**Product**
A seven-axis humanoid robot arm with a five-finger hand, for the bench. It is sold from our catalogue to university labs and technical schools that study manipulation and teach robots by demonstration.

**Why**
Industrial arms are too heavy and bulky for a desk, and their grippers can't use things made for people.

**Targets**
- Payload 3 kg at the tool face, hand included
- At least 500 mm from shoulder to wrist
- Base and limb twists at least 140° each way; elbow folds at least 110°
- Every arm joint at least 100°/s
- Returns to a taught point within 0.5 mm
- Upper arm and forearm at most 105 mm wide
- At most 7 kg complete with its bench mount, so one person can carry it
- Each finger presses with 10 N and closes within a second

**Use and safety**
- Users lead the arm by hand to teach it
- After a stop the arm must not fall freely, and the hand must keep its grip
- Eight-hour days indoors, 10 to 35 °C, with the full payload up in short spells

**Must fit**
- The edge of a bench, without drilling
- Our stands: four M5 on a 70 mm square
- Our 24 V, 150 W adapter; no other box on the bench
- Lab networks, by Ethernet
- Other tools in the hand's place, changed with a hex key and supplied with 24 V at 2 A and CAN

**Business**
- 1,000 a year
- A middle-priced product: cost matters, but not ahead of payload
- We are a turning and milling shop with hand assembly. We can't cut gears or wind motors, and the tooling budget covers only moulds that open straight, without slides.

The designer's answer:

**What 3 kg costs at the shoulder**

I split the reach into 310 mm of upper arm and 270 mm of forearm, 580 mm in all. The tool face lies 43 mm beyond the wrist. With the arm level, the payload asks 3 × 9.81 × 0.623 = 18.3 N m of the shoulder. I estimate 2.95 kg of arm beyond it, centred 0.31 m out, which adds 9 N m. So J2 must hold about 27 N m. The elbow, and the upper arm's twist with the forearm level, hold 3 × 9.81 × 0.313 = 9.2 N m plus about 2 for the forearm.

**Keeping the limbs slim**

The simplest arm sets each joint beside the last. The shoulder drive comes out 67.5 mm long and the next one 45 mm across, so side by side they take 112.5 mm before any cover, over the limit of 105. I use forks instead. The shoulder and elbow drives each lie across the limb's middle plane, between two cheeks, with its output on one side and a thin ball bearing on the other. The shoulder fork is 83 mm over its cheeks and 93 over the covers; the elbow is 90.

The upper arm's twist drive, J3, could sit under the elbow. I put it just above the shoulder, where its weight has a short lever, and carry its rotation up by a 7075 tube of 20 mm. At the tube's 17 × 12 mm neck the bending moment is about 15 N m, over a section modulus of 363 mm³: 41 MPa, before the notch at the shoulder. That corner is still drawn sharp: its radius, and fatigue with it, have to be worked out before release. A ball bearing on a fixed column steadies the tube there.

**Seven drives from two frames**

We can't make gears or motors, so I buy frameless motors, planetary sets and bearings, and make the housings. Gear ratio is the main choice. One stage of 10 to 1 would need at least 2.7 N m from the motor, nearly four times the 0.7 N m rating of the one I now use. A 100 to 1 strain wave gear would make the same rotor feel (100/55)² = 3.3 times as heavy to a hand that leads the arm. Two planetary stages give 10 × 5.5 = 55 to 1.

| Joint | Motor, N m | Output at 85 %, N m | Held at the tool face, N m |
|---|---|---|---|
| J1 | 0.70 | 32.7 | none on a level bench |
| J2 | 0.70 | 32.7 | 27 |
| J3 | 0.31 | 14.4 | 11 |
| J4 | 0.48 | 22.4 | 11 |
| J5, J7 | 0.16 | 7.4 | 1.3 |
| J6 | 0.08 | 3.7 at its crank | 1.3 at the wrist |

J1 works against inertia only, about 1.5 kg m² at full stretch; 32.7 N m brings that to 180°/s in about 0.15 s.

All seven share one layout in two diameters, 60 and 45 mm, with five stack lengths and three gear sets. Housings, hubs and shafts are turned from 7075. Each output runs in a crossed roller bearing. At J2 a dowel and a spring pin on a 15 mm radius pass the 42 N m peak, or 42 / 0.85² = 58 N m when J2 brakes a falling load: 1.9 kN each, or 154 MPa in the 4 mm dowel and about 250 in the hollow spring pin. The ring gear is 0.09 mm oversize; heating the housing by 130 °C opens a 51 mm bore by 0.15 mm, so it drops in. Each drive has sensors on rotor and output. At full stretch 0.5 mm is 0.046° at the shoulder, or 2.5° at the rotor, which is easy to read; the output sensor sees the gears' play.

**Moving the wrist from mid-forearm**

J7's housing is itself the wrist body and swings on two trunnions. A J6 drive on the same centre would stand 22.5 + 41.5 = 64 mm out from the axis, where the cuff is under 30 mm deep. So J6 sits 132 mm back and works the wrist by a 27 mm crank and a flat rod. The price is a changing ratio. At −43° the rod's lever at the crank is only 12.3 mm, so the 8 N m peak puts about 650 N into the rod, or 900 N in braking. A 7.2 × 4 mm section in 7075, 123 mm long, buckles at about 1.8 kN.

**A hand that grips without power**

With motors in the forearm, tendons would have to pass the wrist and be unhooked at every tool change. I put six bought gear motors in the hand: one for each finger and two for the thumb. Each ends in a self-locking worm, so the grip stays when current stops, up to what the thumb's worm gear bears: it isn't yet made for a full grip. A crossed link curls the second segment about as far as the knuckle bends. With the knuckle bent 25°, the middle of a long finger's pad moves as if on an 82 mm lever, so 1 N m at the current limit gives about 12 N. Four fingers load the thumb with 48 N, so its bracket is 7075, with a 6 mm arm.

**Metal, covers and one cable**

Most plates, seats and brackets are milled from 6061. The 14 hard covers would mean 14,000 printed pieces a year, so they are moulded in ABS, split along the limb's middle so that the tools open straight. Walls are 1.8 mm on the upper arm and 2.1 mm from the elbow up, where the halves lap; 1.6 mm on the hand. Edges where the mould halves shut on each other lean 3°.

One four-core harness carries 24 V and CAN from drive to drive. Slip rings would free the joints, but no axis needs a full turn. The harness passes J1 as an outside loop, J2 and J4 as spirals in their rear plates, J3 as a coil and J5 as a flat clock spring. An S of slack serves the wrist. The controller sits in a box on the base drum, so only the adapter stands apart, and the stop button where one is used.

**Putting it together**

The drives are built on the bench. J1 goes into the base, then the arm grows upward. J2 and J4 go in with their front plates, are plugged in, and are closed from the side. The J3 and J5 units are pinned to the driven cheeks, the idler cheeks close the forks, and in-line connectors join the leads. Most covers follow after the frame is complete. The hand slides into the tool flange, its plug mates as it enters, and four M2.5 screws hold it.

**Check against the brief**

- Payload: met at the tool face by rated torque. With the load 100 mm further out in the hand, J6 needs 4.2 N m and has about 3.4 at −43°, so it can hold that only briefly.
- Reach: met, 580 mm against 500.
- Travel: met; base ±157° and twists ±160° against 140°, elbow 125° against 110°. With J6 beyond 48° and J7 beyond about 77°, the tool bracket meets a wrist lug, and the controller's limits keep it out of those corners.
- Speed: met without load by the drives' ratings; for J2 with the full payload it isn't shown. The slowest place is J6 at +58°, where the rod cuts 225°/s to about 116. The 90 W cap lets J2 lift the full payload at 162°/s before winding losses; whether it keeps 100°/s with them has to be worked out from the winding's resistance, and tested.
- Return within 0.5 mm: to be tested.
- Width: met, 93 mm against 105.
- Mass: to be weighed. The pieces' volumes give about 6.4 kg with only the heads of the two clamps, which leaves 0.6 kg for the rest of them.
- Finger force: to be tested. A coreless motor this small may give only half its rating, so I want a sample measured before ordering.
- Closing time: met by rating, 85° at 130°/s in 0.65 s against 1 s.
- Leading by hand: to be tested for friction.
- Stop: a software stop holds the arm. A wired button, which is optional and not in the model, cuts the drives after a second and loads their rail with 0.33 ohm, so the arm should sink slowly; to be tested. It would be one more box on the bench, so whoever set the brief has to be asked whether each arm may come with it. The worms lock without current, but keeping a full grip is missed: all four fingers load the thumb's worm gear with an estimated 3.7 N m, 3.7 times the motors' 1 N m limit. At the wheel's pitch radius of 5.5 mm that is about 670 N on teeth of module 0.5. Their size, width and steel have to be worked out with the gear's maker, and then the room that a larger gear takes in the thumb. There are no brakes, so the arm must be rested before it is switched off. A power cut could drop 3 kg on someone, so the switch for the 0.33 ohm is held open by the 24 V. When that falls below 18 V the drives are cut off and the switch closes by itself, and the arm sinks as it does after the button; this is to be tested too. If the arm sinks too fast in any pose, J2, J3 and J4 need brakes, which lengthen the drives: they must share the 0.6 kg with the clamps, and J2's must fit in the 105 − 93 = 12 mm of width that is left. The model below has neither these brakes nor a stronger thumb gear. That gear, the roll tube's sharp corner, the prices of the parts made to order, and the tests of the sinking arm, the power cap and the clamps hold up its release.
- Duty: to be tested, at both 10 and 35 °C. J3 may not hold 3 kg with the forearm level all day; thermistors warn at 85 °C, and at 100 °C the arm is lowered.
- Supply: 24 V met, the 150 W to be tested. J2 lifting at 180°/s takes 27 × 3.14 / 0.85 = 100 W before winding losses, so the joints can't all do this at once. The adapter could then cut out with the arm raised, so the controller caps their total at 90 W: 150 less a tool's 24 × 2 = 48 W and about 10 W for the boards leaves 92. It slows the joints, and never takes their holding current. At 100°/s J2's lift takes 27 × 1.75 / 0.85 = 56 W, which leaves 34 W for winding losses.
- Bench edge: fits without drilling. With the arm stretched out beyond the edge, each clamp must hold about 260 N, which is to be tested. J2's peak raises that to 260 × 42 / 27 = 400 N, or to 400 / 0.85² = 550 N when it brakes a falling load and the gears' friction helps it. A clamp that slips drops the arm, so I use screw clamps and not one-hand ones; they are to be tested above that load. Their jaws are light alloy, to stay within the 0.6 kg. The load acts 53.5 mm from the middle of the steel bar, and 550 × 0.0535 = 29 N m bends its 15 × 5 mm section to about 157 MPa; 12 × 4 mm would see about 300. Four 6.6 mm holes allow bolting down.
- Stands, Ethernet, and tool change with 24 V and CAN: met. The foot has four 5.5 mm holes on a 70 mm square, and the base an RJ45 socket; the tool's screws take a 1.5 mm hex key, and its contacts are rated 3 A against the 2 A asked.
- Cost: not costed; the motors, gear sets and bearings made to order have to be priced at 1,000 a year before release.

design.py (build123d, millimetres) builds the pieces and their assembly, and ends with product, the parts list, where each made piece names the folder of its shop programs. Its other words: bodies: what moves as one, the first standing still; joins: how the copies of a body hold; joints: a tree, each at 0 in the pose drawn; loops: pins that close a linkage; couples: gears, screws, belts and cables; cables: drawn only; order: each copy with the way it comes from, and how far; show: about six seconds of the product at work; stands: false if it is held, hung or bolted down; mounted: what a wall, door or bench holds; bends: pressed aside as the other moves; yearly: how many are made in a year; spec: the ratings, loads, sizes and flows of such a product; drives: what moves each axis; tools: tool points with their payload; tolerances: datums, sizes and fits that matter, by piece. Part 1 of 4:

FILE: design.py
import math
from collections import namedtuple
from functools import cache

from build123d import *

# Each link has its own frame: z along the limb, +x the side to which the elbow folds, +y the side of the drives' outputs.

# ---------------------------------------------------------------- axes
SHOULDER_HEIGHT, UPPER_ARM, FOREARM, TOOL_FACE = 138, 310, 270, 43
POSE = dict(J1=75.5, J2=-43, J3=-30.5, J4=76.5, J5=-43.5, J6=9, J7=-45)  # degrees from the upright arm
RANGE = dict(J1=(-157, 157), J2=(-105, 100), J3=(-160, 160), J4=(-60, 125), J5=(-160, 160), J6=(-43, 58), J7=(-90, 90))
J1_ZERO = -90  # at zero the arm's front is over the panel
OVERRUN, PITCH_OVERRUN = 2, 0.5  # degrees from the end of a range to its stop: at J1, J3 and J5, and at J2, J4 and J7

# ---------------------------------------------------------------- fasteners
# Screws that join metal to metal are set with medium threadlocker. Pins are m6 in H7 holes, with retaining compound where they are listed as pressed; they are drawn at their nominal size
PITCH = {2: 0.4, 2.5: 0.45, 3: 0.5, 4: 0.7, 5: 0.8}
CLEARANCE = {2: 2.4, 2.5: 2.9, 3: 3.4, 4: 4.5, 5: 5.5}
COUNTERBORE = {2: 4.5, 2.5: 5, 3: 6, 4: 7.5}  # 0.5 over a cap screw's head, which leaves a wall to the dowel holes and threads beside it
SUNK_HEAD = 2.24  # ISO 10642: head diameter over thread diameter
LEAD_IN, PRESS_LEAD_IN = 0.3, 0.5  # chamfers: on turned fits and pilots, and on milled bearing seats and stubs

# ---------------------------------------------------------------- features
SUB, KEEP = Mode.SUBTRACT, Mode.INTERSECT
VIEW = {"x": Plane.YZ, "y": Plane.XZ, "z": Plane.XY}
WAY = {"x": Vector(1, 0, 0), "y": Vector(0, 1, 0), "z": Vector(0, 0, 1)}


def rounded(points, radii):
    """A closed wire through flat points, each corner with its radius."""
    ends = []
    for k, (p, r) in enumerate(zip(points, radii)):
        a, b = (points[k - 1] - p).normalized(), (points[(k + 1) % len(points)] - p).normalized()
        half = math.radians(a.get_angle(b)) / 2
        ends.append((p + a * (r / math.tan(half)), p + (a + b).normalized() * (r / math.sin(half) - r), p + b * (r / math.tan(half))) if r else (p,))
    edges = []
    for here, there in zip(ends, ends[1:] + ends[:1]):
        if len(here) == 3:
            edges.append(Edge.make_three_point_arc(*here))
        if (there[0] - here[-1]).length > 1e-6:
            edges.append(Edge.make_line(here[-1], there[0]))
    return Wire(edges)


def outline(*points):
    """A face through points (u, v) or (u, v, corner radius)."""
    if sum(p[0] * q[1] - p[1] * q[0] for p, q in zip(points, points[1:] + points[:1])) < 0:
        points = points[::-1]
    return Face(rounded([Vector(*p[:2]) for p in points], [p[2] if len(p) > 2 else 0 for p in points]))


def rect(u0, u1, v0, v1, r=0):
    return outline((u0, v0, r), (u1, v0, r), (u1, v1, r), (u0, v1, r))


def disc(d, u=0, v=0):
    return Face(Wire.make_circle(d / 2)).moved(Pos(u, v))


def lever(d0, p0, d1, p1):
    """Two eyes and the web between their tangents."""
    a, b = Vector(*p0), Vector(*p1)
    along, lean = (b - a).normalized(), math.degrees(math.acos((d0 - d1) / 2 / (b - a).length))
    left, right = along.rotate(Axis.Z, lean), along.rotate(Axis.Z, -lean)
    return Face(Wire([Edge.make_three_point_arc(a + left * d0 / 2, a - along * d0 / 2, a + right * d0 / 2), Edge.make_line(a + right * d0 / 2, b + right * d1 / 2),
                      Edge.make_three_point_arc(b + right * d1 / 2, b + along * d1 / 2, b + left * d1 / 2), Edge.make_line(b + left * d1 / 2, a + left * d0 / 2)]))


def blended(sketch, r, inner=True):
    """The sketch with its inner corners rounded as an end mill leaves them; for a pocket, its outer ones."""
    face = sketch.face()
    share = lambda v: sum(face.is_inside(Vector(v) + Vector(0.2, 0).rotate(Axis.Z, a)) for a in range(5, 360, 10)) / 36
    return face.fillet_2d(r, [v for v in face.vertices() if (share(v) > 0.54 if inner else share(v) < 0.46)])


def both_sides(*points):
    """The points of a right half, followed by their mirror images."""
    return [*points, *((-p[0], *p[1:]) for p in reversed(points))]


def circle_of(d, count, start=0, centre=(0, 0)):
    return [(centre[0] + d / 2 * math.cos(a), centre[1] + d / 2 * math.sin(a)) for a in (math.radians(start + k * 360 / count) for k in range(count))]


def polar(radius, angle):
    """A point (x, z) at an angle from +z toward +x."""
    return radius * math.sin(math.radians(angle)), radius * math.cos(math.radians(angle))


def sector(r0, r1, a0, a1):
    """Part of a ring, between two angles from +z toward +x."""
    arc = lambda r, a, b: Edge.make_three_point_arc(polar(r, a), polar(r, (a + b) / 2), polar(r, b))
    return Face(Wire([arc(r1, a1, a0), Edge.make_line(polar(r1, a0), polar(r0, a0)), arc(r0, a0, a1), Edge.make_line(polar(r0, a1), polar(r1, a1))]))


def stop_lug(joint, r0, r1, middle, corner=0):
    """One of a roll joint's two stop lugs: together they fill the sector that the joint doesn't reach."""
    half = (180 - RANGE[joint][1] - OVERRUN) / 2
    return outline(*((*circle_of(2 * r, 1, middle + side * half)[0], corner) for r, side in ((r0, -1), (r1, -1), (r1, 1), (r0, 1))))


def bar(sketch, axis, start, end, lean=(0, 0, 0)):
    """The sketch, drawn in the other two coordinates, as a solid from start to end along the axis."""
    return Solid.extrude((VIEW[axis] * sketch.face()).moved(Pos(WAY[axis] * start)), (WAY[axis] + Vector(lean)) * (end - start))


def prism(sketch, axis, start, end, mode=Mode.ADD):
    extrude((VIEW[axis] * sketch.face()).moved(Pos(WAY[axis] * start)), end - start, dir=WAY[axis], mode=mode)


def chamfered(points):
    """Points (r, z) or (r, z, chamfer) as a plain polygon."""
    out = []
    for k, p in enumerate(points):
        sides = (points[k - 1], points[(k + 1) % len(points)]) if len(p) > 2 else ()
        out += [tuple(p[i] + (q[i] - p[i]) * p[2] / math.dist(p[:2], q[:2]) for i in (0, 1)) for q in sides] or [p]
    return out


def turned(*points, mode=Mode.ADD):
    """A half section (radius, z, chamfer), revolved about z."""
    revolve(Plane.XZ * outline(*chamfered(points)), Axis.Z, mode=mode)


def on(face, level, points):
    """Places on a face such as "+y" at that level, each looking out of it."""
    way = WAY[face[1]]
    return [Location(Plane(VIEW[face[1]].from_local_coords(p) + way * level, z_dir=way * (1 if face[0] == "+" else -1))) for p in points]


def around(radius, z, angles):
    """Places on a drum, each looking outward."""
    return [Rot(0, 0, a) * Pos(radius, 0, z) * Rot(0, 90, 0) for a in angles]


def below(places, depth):
    return [p * Pos(0, 0, -depth) for p in places]


def within(frame, places):
    return [frame * p for p in places]


def holes(places, d, depth, kind="drilled", head=0, head_depth=0, blind=False):
    """Drilled, reamed or tapped holes; head without head_depth is a countersink."""
    mouth = [(head / 2, 1), (head / 2, -head_depth), (d / 2, -(head_depth or (head - d) / 2))] if head else [(d / 2, 0.01)]
    core = (d - PITCH[d]) / 2 if kind == "tapped" else d / 2
    foot = [(core, -depth), (core, -depth - 2 * PITCH[d])] if kind == "tapped" and blind else []
    section = [(0, mouth[0][1]), *mouth, (d / 2, -depth), *foot]
    drill = Solid.revolve(Plane.XZ * outline(*section, (0, section[-1][1] - core * (0.6 if kind == "reamed" else 0.36) * blind)), 360, Axis.Z)
    add([p * drill for p in places], mode=SUB)


def tapped(places, size, depth, blind=True):
    holes(places, size, depth, "tapped", blind=blind)


def cleared(places, size, depth):
    holes(places, CLEARANCE[size], depth)


def sunk(places, size, depth):
    holes(places, CLEARANCE[size], depth, head=round(SUNK_HEAD * size, 2))


def reamed(places, d, depth, blind=False):
    holes(places, d, depth, "reamed", blind=blind)


def lead_in(places, d, size=PRESS_LEAD_IN, spigot=False):
    """A chamfer on the mouth of a milled bore, or on the end of a spigot."""
    r, wall = d / 2, -size if spigot else size
    ring = Solid.revolve(Plane.XZ * outline((r + 2 * wall, size), (r - wall, size), (r - wall, -2 * size)), 360, Axis.Z)
    add([p * ring for p in places], mode=SUB)


def keyed(d, flat, corner=1.6):
    """A round outline with one flat, so far toward +x."""
    return blended(disc(d) & rect(-d, flat, -d, d), corner, False)


# ================================================================ covers
# Each cover is a half shell on +y, parted at the limb's middle; its partner is its mirror image, but for the lap seam, the tie screw and the rod's slot.
WALL, SEAM, DRAFT, EDGE_DRAFT = 1.8, 0.1, 0.02, 0.6  # draft as a slope, on edges in degrees
SHUT_DRAFT = 3  # degrees: edges at which the mould's halves shut on each other lean this far
SHUT_SLOPE, RIB_ROOT = math.tan(math.radians(SHUT_DRAFT)), 0.6
GLUE_LINE = 0.06
LAP_WALL, LAP, LIP, LAP_PLAY = 2.1, 1.2, 1, 0.08  # from the elbow up, each left half has a tongue that lies behind a lip of the right one
WELL_D, WELL_FLOOR = 5.2, 1.8  # recess for a cover screw
BADGE_D, CAP_D, CAP_T = 40, 33, 0.6  # self-adhesive discs on the shoulder and on the elbow

# Faceted sections: z, its slope along x, front x, front half width, x where the side begins, half width, x where the side ends, back half width, back x, crease radius.
UPPER_ROWS = [(62, 0, 34.5, 28, 26, 43, -6, 18, -31, 4), (78, 0, 47, 19.5, 26, 42.8, -5.5, 18, -31, 4), (158.5, -0.675, 48, 19, 25.5, 40.5, -3, 16.5, -30.5, 4), (231, 0, 31, 12.8, 12.8, 30.5, -12.2, 12.2, -29.5, 26)]
SHOULDER_ROWS = [(0, 0, 33, 40, 26.5, 46.5, -26.5, 40, -33, 4), (22, 0, 33.5, 39.5, 27, 46.3, -20, 37.5, -29.5, 4), (46, 0, 35, 35, 27, 45.8, -9.5, 24, -32, 5)]
SHOULDER_LAP = 2.1  # the white cover lies this far outside the black shell
UPPER_SPAN = (65, 229)
SHOULDER_EDGE = [(60, -40), (60, 64.6), (29, 64.6, 8), (12.7, 80.9, 24), (2.7, 157.1, 5), (-45, 187.4), (-45, -40)]
SHOULDER_WINDOW = [(37.1, -60), (37.1, 27, 10), (31.5, 43, 3), (-5, 45), (-5, -60)]  # y, z: open round the shoulder drum
LOOP_RELIEF = [(11.5, 30), (10.5, 90, 8), (-5, 91), (-5, 30)]  # y, z: a slot in the back of cover and shell, in which the cable loop lies when the arm is folded back
# Rounded sections: z, front x, back x, half width, front radius, back radius.
ELBOW_ROWS = [(-82, 30, -29.5, 30, 28, 28), (-68, 30.5, -28.5, 31.6, 25, 26), (-54, 31.5, -28, 35, 16, 22), (-40, 32, -28, 37.1, 9, 17), (-26, 32, -28, 37.5, 7, 13), (-12, 32, -28, 37.5, 7, 11)]
ELBOW_SPAN, ELBOW_GAP = (-80, -18.5), 31.7
FOLD = 25  # the facet under the elbow leans by this angle, so that the arm shuts
ROOT_ROWS = [(5, 28, -26, 41.8, 4.5, 6), (21, 26, -26, 41.8, 4.5, 7), (37, 24.2, -26.5, 41.6, 5, 10), (53, 26, -28, 40.6, 8, 15), (69, 30.4, -30, 38.4, 14, 20), (85, 33.2, -32, 36.4, 18.5, 22), (101, 35, -33.5, 35, 21, 23)]
ROOT_TOP, ROOT_DISC, ROOT_FACE, ROOT_WINDOW, SEAM_RING_T = 97.8, 33, 45, 38, 0.8
ROOT_OPENING = (30.2, 52.2, -2.2)  # the window between the elbow discs: z at the back, z at the front, and x of the step between them
FORE_ROWS = [(-172, 32.5, -33, 32.5, 28, 20), (-148, 35, -35, 33.4, 24, 16.5), (-124, 34.5, -35, 32.6, 23, 14.5), (-100, 33, -33.5, 30, 22, 17), (-76, 31.2, -31, 26.8, 21, 19), (-52, 29.6, -29.6, 24, 17.5, 17.5), (-28, 28.6, -28.6, 22.2, 16.5, 16.5)]
FORE_START = -170
FORE_SCOOP = [(38, -166), (30.8, -153, 16), (32.2, -96, 8), (40, -92)]  # the hollow on the forearm's front
CUFF_LINE = [(45, -76), (22, -77, 16), (-45, -174)]
CUFF_MOUTH = [(-45, -40), (0, -31, 60), (45, -40)]
ROD_SLOT = (17.7, 23.3, -62)
# Cover screws: x, z, and y of the frame face that each goes into.
UPPER_SCREWS = [(-8, 88, 27.5), (0, 124, 16)]  # under the shoulder cover
ELBOW_SCREWS, ROOT_SCREWS, FORE_SCREWS, CUFF_SCREWS = [(0, -57, 14)], [(0, 61, 27.5)], [(0, -160, 21)], [(0, -58, 12.5)]
BADGE_SCREWS, BADGE_SEAT = [(-12, 0), (12, 0)], 41.5  # under the disc
UPPER_RIBS = (134, 182)
TIE_AT, TIE_D = (-24, 219), 4.6  # a screw from the left upper shell into the right one shuts their seam at the top
SMALL_GROMMET = (2.8, 3.6, 3.5)  # bore, outside, length
PEG_AT, PEG_D, PEG_TIP = (-0.5, 142), 3, 37.4  # a peg in a grommet holds the tail of the shoulder cover on the shell
# Each cover with one screw also has such a peg, in a grommet in the frame: x, z, and y of the frame's face
ELBOW_PEG, ROOT_PEG, FORE_PEG, CUFF_PEG = (7, -74, 14), (0, 0, 36.5), (6.5, -105.5, 12.5), (-12, -103, 12.5)


def inset(points, depth):
    """An open run of points from the front to the back, moved inward; its ends pass the parting."""
    lines = [(a + (b - a).normalized().rotate(Axis.Z, 90) * depth, (b - a).normalized()) for a, b in zip(points, points[1:])]
    inner = [p + u * ((q - p).cross(v).Z / u.cross(v).Z) for (p, u), (q, v) in zip(lines, lines[1:])]
    foot = lambda p, u: p + u * ((-2 - abs(depth) / 2 - p.Y) / u.Y)
    return [foot(*lines[0]), *inner, foot(*lines[-1])]


def faceted(row, depth):
    z, slope, front, front_y, side_front, width, side_back, back_y, back, r = row
    run = [(front, 0), (front - DRAFT * front_y, front_y), (side_front, width), (side_back, width), (back + DRAFT * back_y, back_y), (back, 0)]
    return rounded([Vector(p.X, p.Y, z + slope * p.X) for p in inset([Vector(*p) for p in run], depth)], [0, *[r - depth] * 4, 0])


def oval(row, depth, draft=DRAFT):
    z, front, back, width, front_r, back_r = row
    run = [(front, 0), (front - draft * width, width), (back + draft * width, width), (back, 0)]
    return rounded([Vector(p.X, p.Y, z) for p in inset([Vector(*p) for p in run], depth)], [0, front_r - depth, back_r - depth, 0])


def flowing(rows, depth, draft):
    return Solid.make_loft([oval(row, depth, draft) for row in rows])


@cache
def upper_body(depth):
    return Solid.make_loft([faceted(row, depth) for row in UPPER_ROWS], ruled=True)


@cache
def shoulder_body(depth):
    wires = [faceted(row, depth) for row in SHOULDER_ROWS] + [faceted(row, depth - SHOULDER_LAP) for row in UPPER_ROWS[:3]]
    quarter = Face(wires[0]) & rect(0, 60, -10, 60)
    return Solid.make_loft(wires, ruled=True).fuse(Solid.revolve(quarter.face(), 180, Axis.Y))


@cache
def elbow_body(depth, draft=DRAFT):
    facet = outline((-depth / math.cos(math.radians(FOLD)), 0), (100 * math.tan(math.radians(FOLD)) - depth / math.cos(math.radians(FOLD)), -100), (70, -100), (70, 0))
    return flowing(ELBOW_ROWS, depth, draft) - bar(facet, "y", -5, 50, (-draft, 0, 0))


@cache
def root_body(depth, draft=DRAFT):
    r, top = ROOT_DISC - depth, ROOT_FACE - depth
    boss = Solid.revolve(outline((0, -1.5), (r + 0.7, -1.5), (r, top - 3 + depth / 2, 4 - depth), (r - 6 + depth / 2, top, 8 - depth), (0, top)), 360, Axis.Y)
    return flowing(ROOT_ROWS, depth, draft).fuse(boss.rotate(Axis.Y, 90))


@cache
def fore_body(depth, draft=DRAFT):
    scoop = outline(*((x - depth, *rest) for x, *rest in FORE_SCOOP), (50, FORE_SCOOP[-1][1]), (50, FORE_SCOOP[0][1]))
    return flowing(FORE_ROWS, depth, draft) - bar(scoop, "y", -5, 50, (-draft, 0, 0))


def post(x, z, y0, y1, d, taper=DRAFT):
    """A round post along y that widens from d at y0."""
    return Solid.make_cone(d / 2, d / 2 + taper * (y1 - y0), y1 - y0, Plane((x, y0, z), z_dir=(0, 1, 0)))


def drafted(sketch, y0, y1, angle=EDGE_DRAFT):
    """A prism along y that narrows by the draft of the covers' edges."""
    return Solid.extrude_taper((Plane.XZ * -sketch.face()).moved(Pos(0, y0, 0)), (0, y1 - y0, 0), angle)


def shell(body, extent, wall=WALL, rim=SEAM, angle=EDGE_DRAFT):
    add(body(0))
    add(body(wall), mode=SUB)
    add(drafted(extent, rim, 50, angle), mode=KEEP)


def below_y(y):
    return bar(rect(-60, 60, -200, 120), "y", -5, y)


def lapped_shell(body, extent, right):
    """A half shell with the tongue or, for the right side, the rebate."""
    shell(body, extent, LAP_WALL, SEAM if right else -LAP)
    add(below_y(LAP + 2 * SEAM) & body(LIP) if right else below_y(SEAM) - body(LIP + LAP_PLAY).mirror(Plane.XZ), mode=SUB)


def peg(body, extent, x, z, seat):
    """A peg with four gussets, which stand on the frame."""
    section = lambda y, turn, long, thick: (Plane.XZ * Pos(x, z, -y) * Rot(0, 0, turn) * rect(-long, long, -thick, thick)).wire()
    blades = [Solid.make_loft([section(seat, turn, 3, 0.6), section(seat + 30, turn, 7.5, 0.9)], ruled=True) for turn in (0, 90)]
    add(post(x, z, seat - SMALL_GROMMET[2] + 0.3, 50, PEG_D - 0.1, 0.6 * DRAFT).fuse(*blades) & body(WALL / 2) & drafted(extent, -LAP - 10, 50))


def peg_holes(x, z, seat):
    holes(on("+y", seat, [(x, z)]) + on("-y", -seat, [(x, z)]), *SMALL_GROMMET[1:], blind=True)


def screw_wells(body, screws):
    for x, z, seat in screws:
        add(post(x, z, seat, 50, WELL_D + 2.6) & body(WALL / 2))
        add([post(x, z, seat + WELL_FLOOR, 50, WELL_D), post(x, z, seat - 1, seat + 3, CLEARANCE[2.5])], mode=SUB)
        lies = lambda edge, r0, r1, y0, y1: all(r0 < math.hypot(p.X - x, p.Z - z) < r1 and y0 < p.Y < y1 for p in (edge @ t for t in (0, 0.3, 0.6, 1)))
        fillet([e for e in edges() if lies(e, WELL_D / 2 + 1, WELL_D / 2 + 2.2, seat + 0.5, 50)], WALL / 3)
        fillet([e for e in edges() if lies(e, WELL_D / 2 - 0.1, WELL_D / 2 + 0.1, seat + WELL_FLOOR - 0.1, seat + WELL_FLOOR + 0.1)], 0.3)


def ribs(body, heights, half_x, half_y):
    """Cross ribs that leave a window of the given half sizes, with a radius at their roots."""
    for z in heights:
        wedge = bar(outline((SEAM + 1, z - 0.5), (50, z - 0.95), (50, z + 0.95), (SEAM + 1, z + 0.5)), "x", -60, 60)
        window = bar(outline(*both_sides((half_x + 0.6, -1), (half_x, half_y, min(half_x, half_y) - 2))), "z", z - 2, z + 2)
        add((wedge - window) & body(WALL / 2))
        flanks = faces().filter_by(lambda f: f.geom_type == GeomType.PLANE and abs(f.center().Z - z) < 1 and abs(f.normal_at().Z) > 0.99)
        fillet([e for f in flanks for e in f.edges() if e.geom_type == GeomType.BSPLINE], RIB_ROOT)


def mirrored(part):
    with BuildPart() as other:
        add(part)
        mirror(about=Plane.XZ, mode=Mode.REPLACE)
    return other.part


def shoulder_window():
    return bar(outline(*SHOULDER_WINDOW), "x", -60, 60)


def loop_relief():
    return bar(outline(*LOOP_RELIEF), "x", -60, -20)


def upper_foot():
    """Under the upper shell: its lower edge leans with the shoulder cover's, so that their seam is even."""
    return bar(outline(*((y, UPPER_SPAN[0] - SHUT_SLOPE * y) for y in (-5, 45)), (45, 20), (-5, 20)), "x", -70, 70)


def root_window():
    back, front, step = ROOT_OPENING
    return drafted(outline((-60, -60), (60, -60), (60, front), (step, front), (step, back), (-60, back)), -5, ROOT_WINDOW, SHUT_DRAFT)


@cache
def upper_half():
    with BuildPart() as part:
        shell(upper_body, rect(-60, 60, 0, UPPER_SPAN[1]))
        add([upper_foot(), loop_relief()], mode=SUB)
        ribs(upper_body, UPPER_RIBS, 25, 28)
        screw_wells(upper_body, UPPER_SCREWS)
        prism(disc(SMALL_GROMMET[1], *PEG_AT), "y", 30, 50, SUB)
    return part.part


def make_upper_shell_left():
    with BuildPart() as part:
        add(upper_half())
        add(post(*TIE_AT, 0, 50, TIE_D + 2 * WALL) & upper_body(WALL / 2))
        add([post(*TIE_AT, WELL_FLOOR, 50, TIE_D), post(*TIE_AT, -1, 3, 2.4)], mode=SUB)
    return part.part


def make_upper_shell_right():
    with BuildPart() as part:
        add(upper_half())
        add(post(*TIE_AT, 0, 50, TIE_D) & upper_body(WALL / 2))
        add(post(*TIE_AT, -1, 20, 1.8, -DRAFT / 2) & upper_body(WALL + 0.3), mode=SUB)
    return mirrored(part.part)


@cache
def make_shoulder_cover_left():
    face = SHOULDER_ROWS[0][5]
    with BuildPart() as part:
        shell(shoulder_body, outline(*SHOULDER_EDGE), angle=SHUT_DRAFT)
        add([shoulder_window(), loop_relief()], mode=SUB)
        add([post(x, z, BADGE_SEAT, face - 1.2, 7) for x, z in BADGE_SCREWS])
        add(post(*PEG_AT, PEG_TIP, 50, PEG_D - 0.1) & shoulder_body(WALL / 2))
        add(post(*PEG_AT, PEG_TIP - 1, 50, 1.4, -DRAFT) & shoulder_body(WALL + 0.2), mode=SUB)
        prism(disc(BADGE_D + 0.4), "y", face - CAP_T, face + 1, SUB)
        sunk(on("+y", face - CAP_T, BADGE_SCREWS), 2.5, 5)
    return part.part


def make_shoulder_cover_right():
    return mirrored(make_shoulder_cover_left())


def elbow_half(right):
    extent = rect(-60, 60, *ELBOW_SPAN) - disc(2 * ELBOW_GAP)
    with BuildPart() as part:
        lapped_shell(elbow_body, extent, right)
        screw_wells(elbow_body, ELBOW_SCREWS)
        peg(elbow_body, extent, *ELBOW_PEG)
    return part.part


def make_elbow_shell_left():
    return elbow_half(False)


def make_elbow_shell_right():
    return mirrored(elbow_half(True))


def root_half(right):
    extent = rect(-60, 60, -40, ROOT_TOP)
    with BuildPart() as part:
        lapped_shell(root_body, extent, right)
        add(root_window(), mode=SUB)
        add(post(0, 0, ROOT_FACE - CAP_T - WALL, ROOT_FACE - WALL / 2, CAP_D + 1, 1))
        peg(root_body, extent, *ROOT_PEG)
        prism(disc(CAP_D + 0.4), "y", ROOT_FACE - CAP_T, ROOT_FACE + 1, SUB)
        screw_wells(root_body, ROOT_SCREWS)
    return part.part


def make_root_shell_left():
    return root_half(False)


def make_root_shell_right():
    return mirrored(root_half(True))


def forearm_half(right):
    extent = (outline(*((x, z - 0.15, *r) for x, z, *r in CUFF_LINE), (45, -180)) & rect(-60, 60, FORE_START, 0)).face()
    with BuildPart() as part:
        lapped_shell(fore_body, extent, right)
        screw_wells(fore_body, FORE_SCREWS)
        peg(fore_body, extent, *FORE_PEG)
    return part.part


def make_forearm_shell_left():
    return forearm_half(False)


def make_forearm_shell_right():
    return mirrored(forearm_half(True))


def cuff_half(right):
    extent = outline(*CUFF_LINE, *CUFF_MOUTH)
    with BuildPart() as part:
        lapped_shell(fore_body, extent, right)
        screw_wells(fore_body, CUFF_SCREWS)
        peg(fore_body, extent, *CUFF_PEG)
        if not right:
            prism(rect(*ROD_SLOT, -20, 2.7), "y", 9, 40, SUB)
    return part.part


def make_cuff_left():
    return cuff_half(False)


def make_cuff_right():
    return mirrored(cuff_half(True))


def make_shoulder_disc():
    with BuildPart() as part:
        prism(disc(BADGE_D), "z", 0, CAP_T)
    return part.part


def make_elbow_cap():
    with BuildPart() as part:
        prism(disc(CAP_D), "z", 0, CAP_T)
    return part.part


def make_seam_ring():
    """The bright edge on top of the forearm root: each shell carries one half."""
    half = lambda depth: (Face(oval((0, *ROOT_ROWS[-1][1:]), depth)) & rect(-60, 60, SEAM, 60)).face()
    with BuildPart() as part:
        prism(half(0) - half(4), "z", -SEAM_RING_T / 2, SEAM_RING_T / 2)
    return part.part


# ================================================================ joint drives, inside
# One layout in two frames. z = 0 is the output face, and the drive lies below it:
# hub, crossed roller bearing, two-stage planetary set, bulkhead, frameless motor, bearing shield, driver board.
# Motors, gear sets and the small crossed roller bearing are made to order in these sizes; teeth, rollers and balls aren't drawn
RING_TEETH, SUN_TEETH, PLANETS = 108, (12, 24), (3, 4)  # first and second stage; the large sun keeps the output stage's tooth force low
RATIO, EFFICIENCY = round((1 + RING_TEETH / SUN_TEETH[0]) * (1 + RING_TEETH / SUN_TEETH[1])), 0.85
RING_TIGHT = 0.09  # the ring gear holds three times the rated torque, warm. It is listed as pressed, but is shrunk into the bare housing at 150 C
SHIELD_TIGHT = 0.08
DOWEL_STAND = 4  # a dowel and a spring pin carry the torque from the planet carrier through the hub into the link; at J6 and J7 they end flush, and the link's countersunk screws take it on
DOWEL_ANGLE = 30  # a spring pin's slot lies in the line of the load: it is stiff that way, and gives by the few hundredths that the holes' spacing differs from piece to piece
NIP = 0.1  # each ring of the output bearing stands this far proud of its seat, so that the screws clamp it
CARRIER_BOSS, HUB_FLOOR = 2.5, 2.7  # the carrier's boss fills half of the inner ring and the hub the rest; four cap screws draw them together
GAP_SEAL = 0.3  # the hub's flange runs this close in the clamp plate's bore, in front of the bearing's own seal
OUTPUT_BEARING_W, BULKHEAD, SHIELD_T, PAD_T, BOARD_T = 5, 4, 3.2, 0.3, 1
ROTOR_BEARING, LEDGE = (10, 15, 4), 0.8  # 6700-2RS, and the ledge in the bulkhead behind its wave washer
WAVE_WASHER = (12.4, 14.6, 0.15, 0.5)  # bore, outside, sheet, fitted height; it stands 1 high when free, and preloads both rotor bearings
SEAT_TIGHT, JOURNAL_TIGHT = 0.01, 0.01  # ball bearings: seats M7 in aluminium, journals m5; the crossed rollers' rings are clamped, and drawn size on size
ROTOR_SEAT, ROTOR_JOURNAL = ROTOR_BEARING[1] + 0.01, ROTOR_BEARING[0] + JOURNAL_TIGHT  # the rotor bearings' outer rings slide in their seats, H6
SUN_SHANK, SUN_GRIP, SUN_RELIEF, ROD_D = 5, 9, 4.2, 1.2  # the shank is relieved under the front bearing; the sun's bore is a gap seal on the rod
SUN_SHIFT = 0.4  # the first sun's profile shift, in modules: round its bore of 1.3 the smallest sun keeps a rim of 0.86, or 1.3 tooth depths
# Behind the shield's face: the rotor's ring magnet lies on a circle far enough out that its sensor sees 54 to 64 mT of it and 3 mT of the output's magnet, which gives its own sensor 84 mT.
TRACK, TRACK_AT, TRACK_HUB = (14, 20, 1.2), 0.9, 9
POLE, POLE_AT, POLE_CUP = (4, 1.5), 0.2, 5
DRIVER_D, SHIELD_RECESS, DRIVER_SCREWS = 36, 25, [circle_of(30.5, 1, angle)[0] for angle in (0, 162, -162)]  # the screws keep clear of the plugs' lanes
LEAD_HOLE = (-14.8, 0)  # the motor's leads pass shield and board here
PLUG_LANE, PLUG_W = 10, 12  # the board's two sockets lie this far to each side and open toward -x; an opening this long passes a plug
NOTCH_H, NOTCHES = 3.5, {"Large": [(0, 7)], "Small": [(PLUG_LANE, 4), (-PLUG_LANE, 4)]}  # the harness is laid into the housing's rear rim: y and width


class Drive(namedtuple("Drive", "frame name od seat hub stand stator air rotor coil room mount out out_screw hub_screw rear_seat rear rear_screw gearing gears stack torque peak")):
    """Outer diameter, bore for bearing and ring gear, hub diameter, the hub's stand above the housing;
    stator's outer and inner diameter, rotor's bore, end winding, room behind the board; mounting circle, output circle and its screw, the hub's own screw;
    rear bore, circle and screw; the gear set and its length; stack length, motor torque, and its peak at the driver's current limit of 8 A or less, in N m."""

    gear_start = property(lambda s: s.stand + OUTPUT_BEARING_W)
    gear_end = property(lambda s: s.gear_start + s.gears)
    wall_end = property(lambda s: s.gear_end + BULKHEAD)
    nose = property(lambda s: s.gear_end + LEDGE + WAVE_WASHER[3])
    stack_start = property(lambda s: s.wall_end + 0.5 + s.coil)
    stack_end = property(lambda s: s.stack_start + s.stack)
    shield = property(lambda s: s.stack_end + s.coil + 0.5)
    tail = property(lambda s: s.shield - 0.2)
    board = property(lambda s: s.shield + SHIELD_T + PAD_T)
    length = property(lambda s: s.board + BOARD_T + s.room)
    lip = property(lambda s: s.seat - 4)
    plate = property(lambda s: s.od + 2)
    hub_end = property(lambda s: s.gear_start - CARRIER_BOSS - NIP)
    dowel = property(lambda s: 2 * s.out_screw + 6)
    hub_screws = property(lambda s: circle_of(s.out, 2, 90) + circle_of(s.out, 2, 150))
    rod = property(lambda s: 2 * round((s.shield - s.gear_start + 1.4) / 2))

    def mount_holes(self, z):
        return on("+z", z, circle_of(self.mount, 6))

    def output_holes(self, z):
        return on("+z", z, circle_of(self.out, 6))

    def dowel_holes(self, z, face="+z"):
        return on(face, z, circle_of(self.out, 2, DOWEL_ANGLE))

    def reaction_holes(self, z):
        return on("+z", z, circle_of(self.mount, 3, DOWEL_ANGLE))

    def rear_holes(self, behind):
        return on("-z", -self.length - behind, circle_of(self.rear, 4, 45))

    def shield_holes(self):
        return around(self.od / 2, -self.board + 0.8, (0, 90, 270))


LARGE_FRAME = (60, 51, 40, 4.5, 50, 35, 26, 4, 4.5, 55.5, 30, 4, 4, 51, 55.5, 2.5)
SMALL_FRAME = (45, 36, 25, 3, 38, 24, 17, 3, 3.5, 40.5, 19, 3, 2.5, 38.6, 41.8, 2)
LONG = Drive("Large", "Long", *LARGE_FRAME, "Large", 14, 22, 0.7, 0.9)  # J1, J2
LARGE = Drive("Large", "Large", *LARGE_FRAME, "Large", 14, 14, 0.48, 0.55)  # J4
MEDIUM = Drive("Small", "Medium", *SMALL_FRAME, "Medium", 14, 16, 0.31, 0.5)  # J3
SMALL = Drive("Small", "Small", *SMALL_FRAME, "Small", 9.5, 9, 0.16, 0.26)  # J5, J7
FLAT = Drive("Small", "Flat", *SMALL_FRAME, "Small", 9.5, 5, 0.08, 0.18)  # J6
CAP_LENGTH, CAP_RIM, CAP_PILOT, CAP_WAY = 3.5, 1.4, 1, 13
REACTION_PIN = (2.5, 8)  # a dowel and two spring pins carry the torque of J1 and of J2 from the housing into drum and plate
COLUMN_PIN, COLUMN_PINS = 2.5, circle_of(SMALL.mount, 2, 90)  # two dowels line up J3's housing, seat and column
WRIST_OVAL = (9, 16, 0.8)  # width, length and depth of the oval recess on top of the wrist drum
WRIST_SEAM = (-13.7, 0.7, 0.25)  # z, width and depth of the seam round the wrist drum
WRIST_HALF = (SMALL.length + CAP_LENGTH + 0.5) / 2
PIVOT_BEARING, PIVOT_X, PIVOT_PAD = (10, 19, 5), 23, (11, 9)  # 6800, its inner face, and the half sizes of the pad under it
PIVOT_END = PIVOT_X + PIVOT_BEARING[2] - NIP


def notches(d, z0, z1, wider=0):
    for y, width in NOTCHES[d.frame]:
        prism(rect(-d.od, -12, y - (width + wider) / 2, y + (width + wider) / 2), "z", z0, z1, SUB)


def housing(d):
    r, seat, coil, stator, rear, bearing, face = d.od / 2, d.seat / 2, d.stator / 2 - 1, d.stator / 2 + 0.025, d.rear_seat / 2, ROTOR_SEAT / 2, -d.stand - NIP
    with BuildPart() as part:
        turned((seat, face, LEAD_IN), (r, face, LEAD_IN), (r, -d.length, LEAD_IN), (rear, -d.length, 0.2), (rear, -d.shield), (stator, -d.shield, *[0.15] * (d.frame == "Large")), (stator, -d.stack_start),
               (coil, -d.stack_start), (coil, -d.wall_end), (bearing, -d.wall_end, LEAD_IN), (bearing, -d.gear_end - LEDGE), (bearing - 1, -d.gear_end - LEDGE), (bearing - 1, -d.gear_end), (seat, -d.gear_end))
        notches(d, -d.length - 1, NOTCH_H - d.length)
        tapped(d.mount_holes(face), 2.5, 8)
        tapped(d.rear_holes(0), d.rear_screw, 7)
        if d.frame == "Large":
            sunk(d.shield_holes(), 2.5, r - rear + 0.2)
        if d is MEDIUM:
            reamed(on("+z", face, COLUMN_PINS), COLUMN_PIN, 5.7, blind=True)
        if d is LONG:
            reamed(d.reaction_holes(face), REACTION_PIN[0], 4.7, blind=True)
    return part.part


def make_long_housing():
    return housing(LONG)


def make_large_housing():
    return housing(LARGE)


def make_medium_housing():
    return housing(MEDIUM)


def make_small_housing():
    return housing(SMALL)


def make_flat_housing():
    return housing(FLAT)


def make_wrist_housing():
    """J7's housing, with the two trunnions on which the wrist swings."""
    r, (across, along), centre, (wide, long, deep) = SMALL.od / 2, PIVOT_PAD, (0, -WRIST_HALF), WRIST_OVAL
    with BuildPart() as part:
        add(housing(SMALL))
        prism(blended(disc(2 * r) + rect(-across, across, -r - 0.2, r + 0.2), 4.2) - disc(2 * r - 2), "z", -WRIST_HALF - along, along - WRIST_HALF)
        for side in (1, -1):
            prism(disc(PIVOT_BEARING[0] + 2, *centre), "y", *sorted((side * r, side * PIVOT_X)))
            prism(disc(PIVOT_BEARING[0] - 0.01, *centre), "y", *sorted((side * PIVOT_X, side * PIVOT_END)))
        prism(rect(-wide / 2, wide / 2, -WRIST_HALF - long / 2, long / 2 - WRIST_HALF, wide / 2 - 0.1), "x", r - deep, r + 1, SUB)
        prism(disc(2 * r + 1) - disc(2 * (r - WRIST_SEAM[2])), "z", WRIST_SEAM[0], WRIST_SEAM[0] + WRIST_SEAM[1], SUB)
        lead_in(around(PIVOT_END, -WRIST_HALF, (90, 270)), PIVOT_BEARING[0] - 0.01, spigot=True)
        tapped(around(PIVOT_END, -WRIST_HALF, (90, 270)), 3, 6)
    return part.part


def hub(d):
    r, flange, head = d.hub / 2, d.lip / 2 - GAP_SEAL, COUNTERBORE[d.hub_screw]
    with BuildPart() as part:
        turned((0, 0), (flange, 0, LEAD_IN), (flange, 0.3 - d.stand), (r + 2, 0.3 - d.stand), (r + 2, -d.stand), (r, -d.stand), (r, -d.hub_end, LEAD_IN), (0, -d.hub_end))
        tapped(d.output_holes(0), d.out_screw, d.hub_end, blind=False)
        reamed(d.dowel_holes(0), d.out_screw, d.hub_end)
        holes(on("+z", 0, d.hub_screws), CLEARANCE[d.hub_screw], d.hub_end, head=head, head_depth=round(d.hub_end - HUB_FLOOR, 2))
    return part.part


def make_large_hub():
    return hub(LARGE)


def make_small_hub():
    return hub(SMALL)


def rotor_shaft(d):
    """z = 0 is the end that takes the sun gear."""
    journal, seat, w = ROTOR_JOURNAL / 2, d.rotor / 2 - 0.02, ROTOR_BEARING[2]
    start, end, tail, track, cup = (z - d.nose for z in (d.stack_start, min(d.stack_end, d.tail - w) - 0.5, d.tail, d.shield + TRACK_AT, d.shield + POLE_AT - POLE[1] - 0.4))
    with BuildPart() as part:
        turned((SUN_SHANK / 2, 0, LEAD_IN), (journal, 0, LEAD_IN), (journal, -w), (journal + 0.8, -w), (journal + 0.8, 1.5 - start), (seat + 1, 1.5 - start), (seat + 1, -start), (seat, -start), (seat, -end, LEAD_IN),
               (journal + 0.8, -end), (journal + 0.8, w - tail), (journal, w - tail), (journal, -track, 0.2), (TRACK_HUB / 2 - 0.02, -track), (TRACK_HUB / 2 - 0.02, -track - 1, 0.2),
               (POLE_CUP / 2 + 0.5, -track - 1), (POLE_CUP / 2 + 0.5, -cup), (1.5, -cup), (1.5, -SUN_GRIP - 1), (SUN_SHANK / 2, -SUN_GRIP - 1))
    return part.part


def make_long_shaft():
    return rotor_shaft(LONG)


def make_large_shaft():
    return rotor_shaft(LARGE)


def make_medium_shaft():
    return rotor_shaft(MEDIUM)


def make_small_shaft():
    return rotor_shaft(SMALL)


def make_flat_shaft():
    return rotor_shaft(FLAT)


def shield(d):
    """z = 0 is the face that rests on the housing's shoulder. The large one is screwed in, the small one pressed in."""
    large, bearing, back, ledge = d.frame == "Large", ROTOR_SEAT / 2, SHIELD_T, d.shield - d.tail
    r, boss, dish, floor = d.rear_seat / 2 + (-0.02 if large else SHIELD_TIGHT / 2), min(ledge + ROTOR_BEARING[2] - 0.5, d.coil + 0.1), SHIELD_RECESS / 2, 0.3 - TRACK_AT
    rim = [(r, -back - 2, LEAD_IN), (DRIVER_D / 2 + 1.5, -back - 2), (DRIVER_D / 2 + 1.5, -back)] if large else [(r, -back, LEAD_IN)]
    with BuildPart() as part:
        turned((bearing, boss, LEAD_IN), (bearing + 2, boss, LEAD_IN), (bearing + 2, floor + 1.5), (dish + 0.3, floor + 1.5, LEAD_IN), (dish + 0.3, 0), (r, 0, 0.15), *rim,
               (dish, -back), (dish, floor, 1.5), (bearing - 1, floor), (bearing - 1, ledge), (bearing, ledge))
        tapped(on("-z", -back, DRIVER_SCREWS), 2, back, blind=False)
        holes(on("-z", -back, [LEAD_HOLE]), SMALL_GROMMET[1], back)
        if large:
            tapped(below(within(Pos(0, 0, d.shield), d.shield_holes()), d.od / 2 - r), 2.5, 4.2)
    return part.part


def make_large_shield():
    return shield(LARGE)


def make_small_shield():
    return shield(SMALL)


def cap(idler):
    """Closes a small drive; z = 0 lies on the housing."""
    r, bearing, pilot, slot = SMALL.od / 2, ROTOR_SEAT / 2, SMALL.rear_seat / 2 - 0.02, CLEARANCE[2] / 2
    seat = [(bearing, -CAP_LENGTH, LEAD_IN), (bearing, CAP_PILOT)]
    way = [(CAP_WAY / 2, -CAP_LENGTH, 0.8), (CAP_WAY / 2, 0, 0.8), (pilot - 1, 0), (pilot - 1, CAP_PILOT)]
    with BuildPart() as part:
        turned((pilot, CAP_PILOT, LEAD_IN), (pilot, 0), (r, 0, 0.2), (r, -CAP_RIM, LEAD_IN), (18.6, -CAP_RIM), (18.6, -CAP_LENGTH, LEAD_IN), *(seat if idler else way))
        if idler:
            prism(disc(2 * pilot - 2) - disc(2 * bearing + 2), "z", 0, CAP_PILOT, SUB)
        notches(SMALL, 0, CAP_PILOT + 1)
        for angle in range(45, 360, 90):  # open slots for the screws
            prism(Rot(0, 0, angle) * rect(SMALL.rear / 2 - slot, r + 3, -slot, slot, slot - 0.1), "z", -CAP_RIM, 0, SUB)
    return part.part


def make_drive_cap():
    """At J3 and J5: the lead from the in-line connector comes in through its middle."""
    return cap(False)


def make_idler_cap():
    """At J7: the idler bearing, which is pressed onto its plate on the bench, slides in this boss, H6."""
    return cap(True)


def make_thermal_pad():
    """Filled silicone sheet: it insulates the driver board from the shield, and leads the bridge's heat into it."""
    with BuildPart() as part:
        prism(disc(DRIVER_D) - disc(SHIELD_RECESS) - rect(LEAD_HOLE[0] - 2, 0, -2, 2, 1.9), "z", 0, PAD_T)
        holes(on("+z", PAD_T, DRIVER_SCREWS), 2.2, PAD_T)
    return part.part


def make_driver_board():
    with BuildPart() as part:
        prism(disc(DRIVER_D), "z", 0, BOARD_T)
        holes(on("+z", BOARD_T, DRIVER_SCREWS), 2.2, BOARD_T)
        holes(on("+z", BOARD_T, [LEAD_HOLE]), 3.2, BOARD_T)
    return part.part


# ---------------------------------------------------------------- bought parts of the drives
def tube(inner, outer, z0, z1, edge=0):
    corner = (edge,) if edge else ()
    with BuildPart() as part:
        turned((inner / 2, z0), (outer / 2, z0, *corner), (outer / 2, z1, *corner), (inner / 2, z1))
    return part.part


def ball_ring(size, outer):
    """The row of balls is drawn as a ridge on the inner ring, which runs in the outer ring's groove."""
    bore, od, width = size
    p, c, h = bore / 2 + (od - bore) * 0.2, width / 2, width / 4
    with BuildPart() as part:
        if outer:
            turned((p + 0.03, 0), (od / 2, 0, LEAD_IN), (od / 2, width, LEAD_IN), (p + 0.03, width), (p + 0.03, c + h), (p + 0.03 + h * 0.6, c), (p + 0.03, c - h))
        else:
            turned((bore / 2, 0), (p - 0.2, 0), (p - 0.2, c - h), (p, c - h), (p + h * 0.6, c), (p, c + h), (p - 0.2, c + h), (p - 0.2, width), (bore / 2, width))
    return part.part


def plain_ring(size, outer):
    bore, od, width = size
    return tube(bore + (od - bore) * 0.42, od, 0, width, LEAD_IN) if outer else tube(bore, bore + (od - bore) * 0.32, 0, width)


def roller_ring(d, outer):
    """The row of crossed rollers is drawn as a ridge on the inner ring, and the seal as a lip on the outer one."""
    p, c, h = (d.hub + d.seat) / 4, OUTPUT_BEARING_W / 2, 1.4
    with BuildPart() as part:
        if outer:
            turned((p + 0.25, 0), (d.seat / 2, 0, LEAD_IN), (d.seat / 2, 2 * c, LEAD_IN), (p - 0.2, 2 * c), (p - 0.2, 2 * c - 0.4), (p + 0.25, 2 * c - 0.4), (p + 0.25, c + h), (p + 0.25 + h, c), (p + 0.25, c - h))
        else:
            turned((d.hub / 2, 0, LEAD_IN), (p - 0.25, 0), (p - 0.25, c - h), (p, c - h), (p + h, c), (p, c + h), (p - 0.25, c + h), (p - 0.25, 2 * c), (d.hub / 2, 2 * c, LEAD_IN))
    return part.part


def stator_stack(d):
    with BuildPart() as part:
        add(tube(d.air, d.stator, 0, d.stack))
        with Locations((0, 0, d.stack / 2)), PolarLocations(d.air / 2, 12):
            Box(2.4, 1.2, d.stack, mode=SUB)
    return part.part


def stator_windings(d):
    with BuildPart() as part:
        for z in (-d.coil, d.stack):
            add(tube(d.air + 2.6, d.stator - 3.2, z, z + d.coil, 0.8))
        with Locations((0, 0, -d.coil), (0, 0, d.stack + d.coil)), PolarLocations((d.air + d.stator) / 4, 12):
            Box(d.stator / 4, 0.8, d.coil * 1.5, mode=SUB)
    return part.part


def magnet_rotor(d):
    with BuildPart() as part:
        add(tube(d.rotor, d.air - 1, 0, d.stack))
        with Locations((0, 0, d.stack / 2)), PolarLocations(d.air / 2 - 0.5, 14):
            Box(3, 0.5, d.stack, mode=SUB)
    return part.part


def gear_circles(d):
    """Pitch diameters of the ring, the first sun and the second."""
    ring = d.seat - 4.4
    return ring, *(ring * teeth / RING_TEETH for teeth in SUN_TEETH)


def sun_radius(d):
    """Where the first sun's shifted teeth meet their planets."""
    return gear_circles(d)[1] * (0.5 + SUN_SHIFT / SUN_TEETH[0])


def ring_gear(d):
    return tube(gear_circles(d)[0], d.seat + RING_TIGHT, -d.gears, 0, LEAD_IN)

def planet_carrier(d):
    """Both stages of planets on their carriers; the second has the boss that the hub is screwed and dowelled to. z = 0 bears on the output bearing."""
    (ring, *suns), r, first = gear_circles(d), d.hub / 2, d.gears * 0.7
    with BuildPart() as part:
        turned((0, CARRIER_BOSS), (r, CARRIER_BOSS, LEAD_IN), (r, 0), (r + 2, 0), (r + 2, -1.5), (suns[1] / 2, -1.5), (suns[1] / 2, 1 - first), (r - 2, 1 - first), (r - 2, -first), (0, -first))
        for sun, count, span in zip((2 * sun_radius(d), suns[1]), PLANETS, ((0.4 - d.gears, 0.1 - first), (1.3 - first, -1.4))):
            for centre in circle_of((ring + sun) / 2, count):
                prism(disc((ring - sun) / 2 - 0.3, *centre), "z", *span)
        holes(on("+z", CARRIER_BOSS, d.hub_screws), d.hub_screw, CARRIER_BOSS + 1.3)
        holes(d.dowel_holes(CARRIER_BOSS), d.out_screw, d.dowel - DOWEL_STAND - d.hub_end - NIP)
        holes(d.output_holes(CARRIER_BOSS), d.out_screw + 0.5, 1.8)  # room for the tips of the link's screws
        prism(disc(ROD_D), "z", -d.gears, d.rod + d.gear_start - d.shield - POLE_AT, SUB)
    return part.part


def sun_gear(d):
    """z = 0 bears on the rotor shaft."""
    sun, top, bore, shank = sun_radius(d) - 0.05, d.nose - d.gear_end + d.gears * 0.3 - 0.3, ROD_D / 2 + 0.05, SUN_SHANK / 2
    with BuildPart() as part:
        turned((bore, top), (sun, top), (sun + 0.1, 0.8), (4, 0.8), (4, 0), (shank - 0.05, 0), (shank - 0.05, -SUN_RELIEF), (shank + 0.01, -SUN_RELIEF), (shank + 0.01, -SUN_GRIP, LEAD_IN), (bore, -SUN_GRIP))
    return part.part


def make_wave_washer():
    bore, outside, sheet, height = WAVE_WASHER
    wave = lambda d: Edge.make_spline([(*p, (height - sheet) / 2 * (1 + math.cos(k * math.pi / 6))) for k, p in enumerate(circle_of(d, 36))], periodic=True)
    with BuildPart() as part:
        extrude(Face.make_surface_from_curves(wave(bore), wave(outside)), sheet, dir=(0, 0, 1))
    return part.part


def make_output_magnet():
    """A solid diametric magnet below z = 0, in a cup that slips over the end of the rod."""
    with BuildPart() as part:
        turned((0, 0), (ROD_D / 2 + 0.02, 0), (ROD_D / 2 + 0.02, POLE[1]), (POLE_CUP / 2, POLE[1]), (POLE_CUP / 2, -POLE[1]), (0, -POLE[1]))
    return part.part


# ================================================================ base, z = 0 on the desk plate
DESK_L, DESK_Y, DESK_T = 260, (-66, 46), 12
DESK_RECESS, DESK_CHAMFER = 1.5, 1
DESK_HOLES, DESK_COUNTERBORE = [(x, y) for x in (-116, 116) for y in (DESK_Y[0] + 14, DESK_Y[1] - 14)], 11
CLAMP_X = (-87, 78)
FOOT_W, FOOT_Y, FOOT_T = 80, (-58, 40), 5
BASE_SQUARE = 70
BASE_BOLTS = circle_of(BASE_SQUARE * math.sqrt(2), 4, 45)
DRUM_D, DRUM_BORE, DRUM_TOP, J1_FACE = 72, 62, 89, 79.5
FOOT_SCREWS = circle_of((DRUM_D + DRUM_BORE) / 2, 6)
BOX_W, BOX_ARCH, BOX_FRONT, BOX_FLOOR, BOX_WALL, PANEL_T = 58, 56, -56, -38.5, 2.5, 2
PANEL_SCREWS = [(0, 81.5), (-25.5, 58), (25.5, 58), (-25.5, 18), (25.5, 18)]
BOX_SCREWS, BOX_WAY, LOOP_WAY = [(0, 32), (0, 70)], (0, 14.5), (0, 13.5)  # the loop leaves the drum at the back, in the middle of J1's travel
J1_STOP = (25.4, 28.6)  # the radii between which its lugs meet
HARNESS_GROMMET, LOOP_GROMMET = (6, PLUG_W, 5), (8, PLUG_W, 2.5)  # bore, outside, length; the holes pass a plug, and the grommets are slit to go round the lead
LAMP_AT, AUX_AT, NET_AT, SUPPLY_AT, ANTENNA_AT = (18.5, 48), (0, 38), (12.5, 22), (-8, 23), (-17, 48)
AUX_SIZE, NET_SIZE = (16, 6.4), (16, 17)  # XT30 2+2 and RJ45
# Push-pull socket 1B with two nuts: M12 x 1 with flats, 21.1 long over its solder cups. It stands out of the panel, which leaves 5.4 for the wires behind it.
SUPPLY_THREAD, SUPPLY_FLATS, SUPPLY_L, SUPPLY_STAND = 12, 10.5, 21.1, 7
EARTH_AT, EARTH_RECESS = (-46, 39), (9, 0.6)  # y and z of the earth screw on the box's side; width and depth of its square recess
CONTROL_BACK, CONTROL_T = -41.1, 1.6
CONTROL_SCREWS = [(-13, 68), (13, 68), (-17.5, 47), (17.5, 37)]
CONTROL_PLUGS = (-16.5, 38.5)  # the supply plugs in here on the front of the board, and the arm's harness on its back
POWER_PINS, SHIELD_PINS = [(4.5, AUX_AT[1]), (-0.5, AUX_AT[1])], [(NET_AT[0] + x, NET_AT[1] - 3) for x in (-6.6, 6.6)]
CONTROL_EDGE = [(3, 10), (21.4, 10), (21.4, 24), (25.5, 28), (25.5, 49), (21.4, 53), (21.4, 66), (12, 77), (-12, 77), (-21.4, 66), (-21.4, 53), (-25.5, 49), (-25.5, 33.5), (3, 33.5, 1)]
J1_SEAT = Pos(0, 0, J1_FACE) * Rot(0, 0, 90)


def make_desk_plate():
    with BuildPart() as part:
        prism(rect(-DESK_L / 2, DESK_L / 2, *DESK_Y, 10), "z", -DESK_T, 0)
        chamfer(part.faces().sort_by(Axis.Z)[-1].edges(), DESK_CHAMFER)
        for side in (1, -1):
            prism(rect(*sorted((side * 48, side * 104)), -44, 24, 6.5), "z", -DESK_RECESS, 0, SUB)
        tapped(on("+z", 0, BASE_BOLTS), 5, DESK_T, blind=False)
        holes(on("+z", 0, DESK_HOLES), 6.6, DESK_T, head=DESK_COUNTERBORE, head_depth=6.5)
        lead_in(on("+z", 0, DESK_HOLES), DESK_COUNTERBORE)
    return part.part


def make_foot():
    with BuildPart() as part:
        prism(rect(-FOOT_W / 2, FOOT_W / 2, *FOOT_Y, 4), "z", 0, FOOT_T)
        prism(disc(DRUM_BORE - 0.1), "z", FOOT_T, FOOT_T + 1.5)
        prism(disc(DRUM_BORE - 8), "z", 2, FOOT_T + 2, SUB)
        lead_in(on("+z", FOOT_T + 1.5, [(0, 0)]), DRUM_BORE - 0.1, spigot=True)
        cleared(on("+z", FOOT_T, BASE_BOLTS), 5, FOOT_T)
        sunk(on("-z", 0, FOOT_SCREWS), 3, FOOT_T + 1.5)
    return part.part


def make_base_drum():
    r, bore, shelf = DRUM_D / 2, DRUM_BORE / 2, J1_FACE - LONG.stand
    with BuildPart() as part:
        turned((bore, FOOT_T, LEAD_IN), (r, FOOT_T, LEAD_IN), (r, DRUM_TOP, 0.5), (LONG.lip / 2 + 1, DRUM_TOP), (LONG.lip / 2 + 1, J1_FACE - 0.5), (LONG.lip / 2, J1_FACE - 0.5), (LONG.lip / 2, shelf),
               (LONG.od / 2 + 0.05, shelf), (LONG.od / 2 + 0.05, shelf - 6, LEAD_IN), (bore, shelf - 6))
        prism(blended(disc(DRUM_D - 8) - stop_lug("J1", J1_STOP[0], r, 180), 3.2, False), "z", J1_FACE - 0.5, DRUM_TOP, SUB)
        sunk(within(J1_SEAT, LONG.mount_holes(-0.5)), 2.5, 4)
        reamed(within(J1_SEAT, LONG.reaction_holes(-0.5)), REACTION_PIN[0], 4)
        tapped(on("-z", FOOT_T, FOOT_SCREWS), 3, 8)
        tapped(on("-y", -r, BOX_SCREWS), 3, 6.2, blind=False)
        holes(on("-y", -r, [BOX_WAY]), HARNESS_GROMMET[1], 5.8)
        holes(on("+y", r, [LOOP_WAY]), LOOP_GROMMET[1], 5.8)
    return part.part


def arch(less):
    half = BOX_W / 2 - less
    return outline((-half, FOOT_T + less), (half, FOOT_T + less), (half, BOX_ARCH + half, half), (-half, BOX_ARCH + half, half))


def make_control_box():
    side, half = BOX_W / 2 - EARTH_RECESS[1], EARTH_RECESS[0] / 2
    with BuildPart() as part:
        prism(arch(0), "y", BOX_FRONT, -23)
        prism(disc(DRUM_D), "z", 0, DRUM_TOP, SUB)
        prism(blended(arch(BOX_WALL) - [disc(7, *p) for p in PANEL_SCREWS], 3.2, False), "y", BOX_FRONT, BOX_FLOOR, SUB)
        for p in CONTROL_SCREWS:
            prism(disc(5, *p), "y", CONTROL_BACK, BOX_FLOOR)
        prism(Pos(*EARTH_AT) * rect(-half, half, -half, half, 2), "x", side, BOX_W, SUB)
        tapped(on("+x", side, [EARTH_AT]), 2, BOX_WALL - EARTH_RECESS[1], blind=False)
        tapped(on("-y", BOX_FRONT, PANEL_SCREWS), 2.5, 5)
        tapped(on("-y", CONTROL_BACK, CONTROL_SCREWS), 2, 4.5)
        sunk(on("-y", BOX_FLOOR, BOX_SCREWS), 3, 2.7)
        holes(on("-y", BOX_FLOOR, [BOX_WAY]), HARNESS_GROMMET[1], 3.2)
    return part.part


def make_panel():
    with BuildPart() as part:
        prism(arch(0), "y", BOX_FRONT - PANEL_T, BOX_FRONT)
        for (x, z), (w, h), r in ((AUX_AT, AUX_SIZE, 2), (NET_AT, NET_SIZE, 0.5)):
            prism(rect(x - w / 2 - 0.4, x + w / 2 + 0.4, z - h / 2 - 0.4, z + h / 2 + 0.4, r), "y", BOX_FRONT - PANEL_T, BOX_FRONT, SUB)
        for opening in (Pos(*SUPPLY_AT) * (disc(SUPPLY_THREAD + 0.2) & rect(-SUPPLY_FLATS / 2 - 0.1, SUPPLY_FLATS / 2 + 0.1, -10, 10)), disc(6.5, *ANTENNA_AT)):
            prism(opening, "y", BOX_FRONT - PANEL_T, BOX_FRONT, SUB)
        cleared(on("-y", BOX_FRONT - PANEL_T, PANEL_SCREWS), 2.5, PANEL_T)
        reamed(on("-y", BOX_FRONT - PANEL_T, [LAMP_AT]), 4, PANEL_T)
    return part.part


def make_control_board():
    with BuildPart() as part:
        prism(outline(*CONTROL_EDGE), "z", 0, CONTROL_T)
        holes(on("+z", CONTROL_T, CONTROL_SCREWS), 2.2, CONTROL_T)
        holes(on("+z", CONTROL_T, POWER_PINS), 2, CONTROL_T)
        holes(on("+z", CONTROL_T, SHIELD_PINS), 1.5, CONTROL_T)
    return part.part


# ================================================================ shoulder, origin on J2
SHOULDER_HALF, ELBOW_HALF = (LONG.length + 5.5) / 2, (LARGE.length + 5.5) / 2  # the inner faces of the cheeks
FRONT_PLATE_T, REAR_PLATE_T = 4, 5
IDLER_BEARING = (17, 23, 4)  # 6703
IDLER_SEAT, IDLER_FLOAT = IDLER_BEARING[1] + 0.01, 0.2  # it is pressed onto the cheek's stub on the bench; its outer ring slides in the rear plate, H6, and floats clear of the ledge
BRACKET_FOOT, BRACKET_RIM, BRACKET_TOP, BRACKET_HALF = J1_FACE - SHOULDER_HEIGHT, DRUM_TOP + 0.5 - SHOULDER_HEIGHT, -22.5, 21.5
BRACKET_FLOOR, LOOP_Z = BRACKET_FOOT + 5, -41
BRACKET_SCREWS = [(x, z) for x in (-14, 14) for z in (-44.5, -30)]
BRACKET_PINS = (3, [(0, -45)])
# J2 and J4 stop metal on metal: a lug on the front plate meets the ends of a wing on the driven cheek. The lug's angles and radii, its height, and the wing's radius
STOP_ANGLES, STOP_RADII, STOP_H, STOP_WING = dict(J2=(195, 225), J4=(180, 210)), (24, 28.5), 4, 27.5
# The harness crosses J2 and J4 as a clock spring in a ring pocket of the rear plate: its diameters and depth, and the angle of the slot by which it comes from the driver
SPRING_POCKET, SPRING_SLOT = (26, 46, 3.5), 225
SPRING_L = dict(J2=248, J4=245)  # free ribbon between the two bonded sleeves: it is wound solid, or lies against the wall, 30 degrees or more past each stop
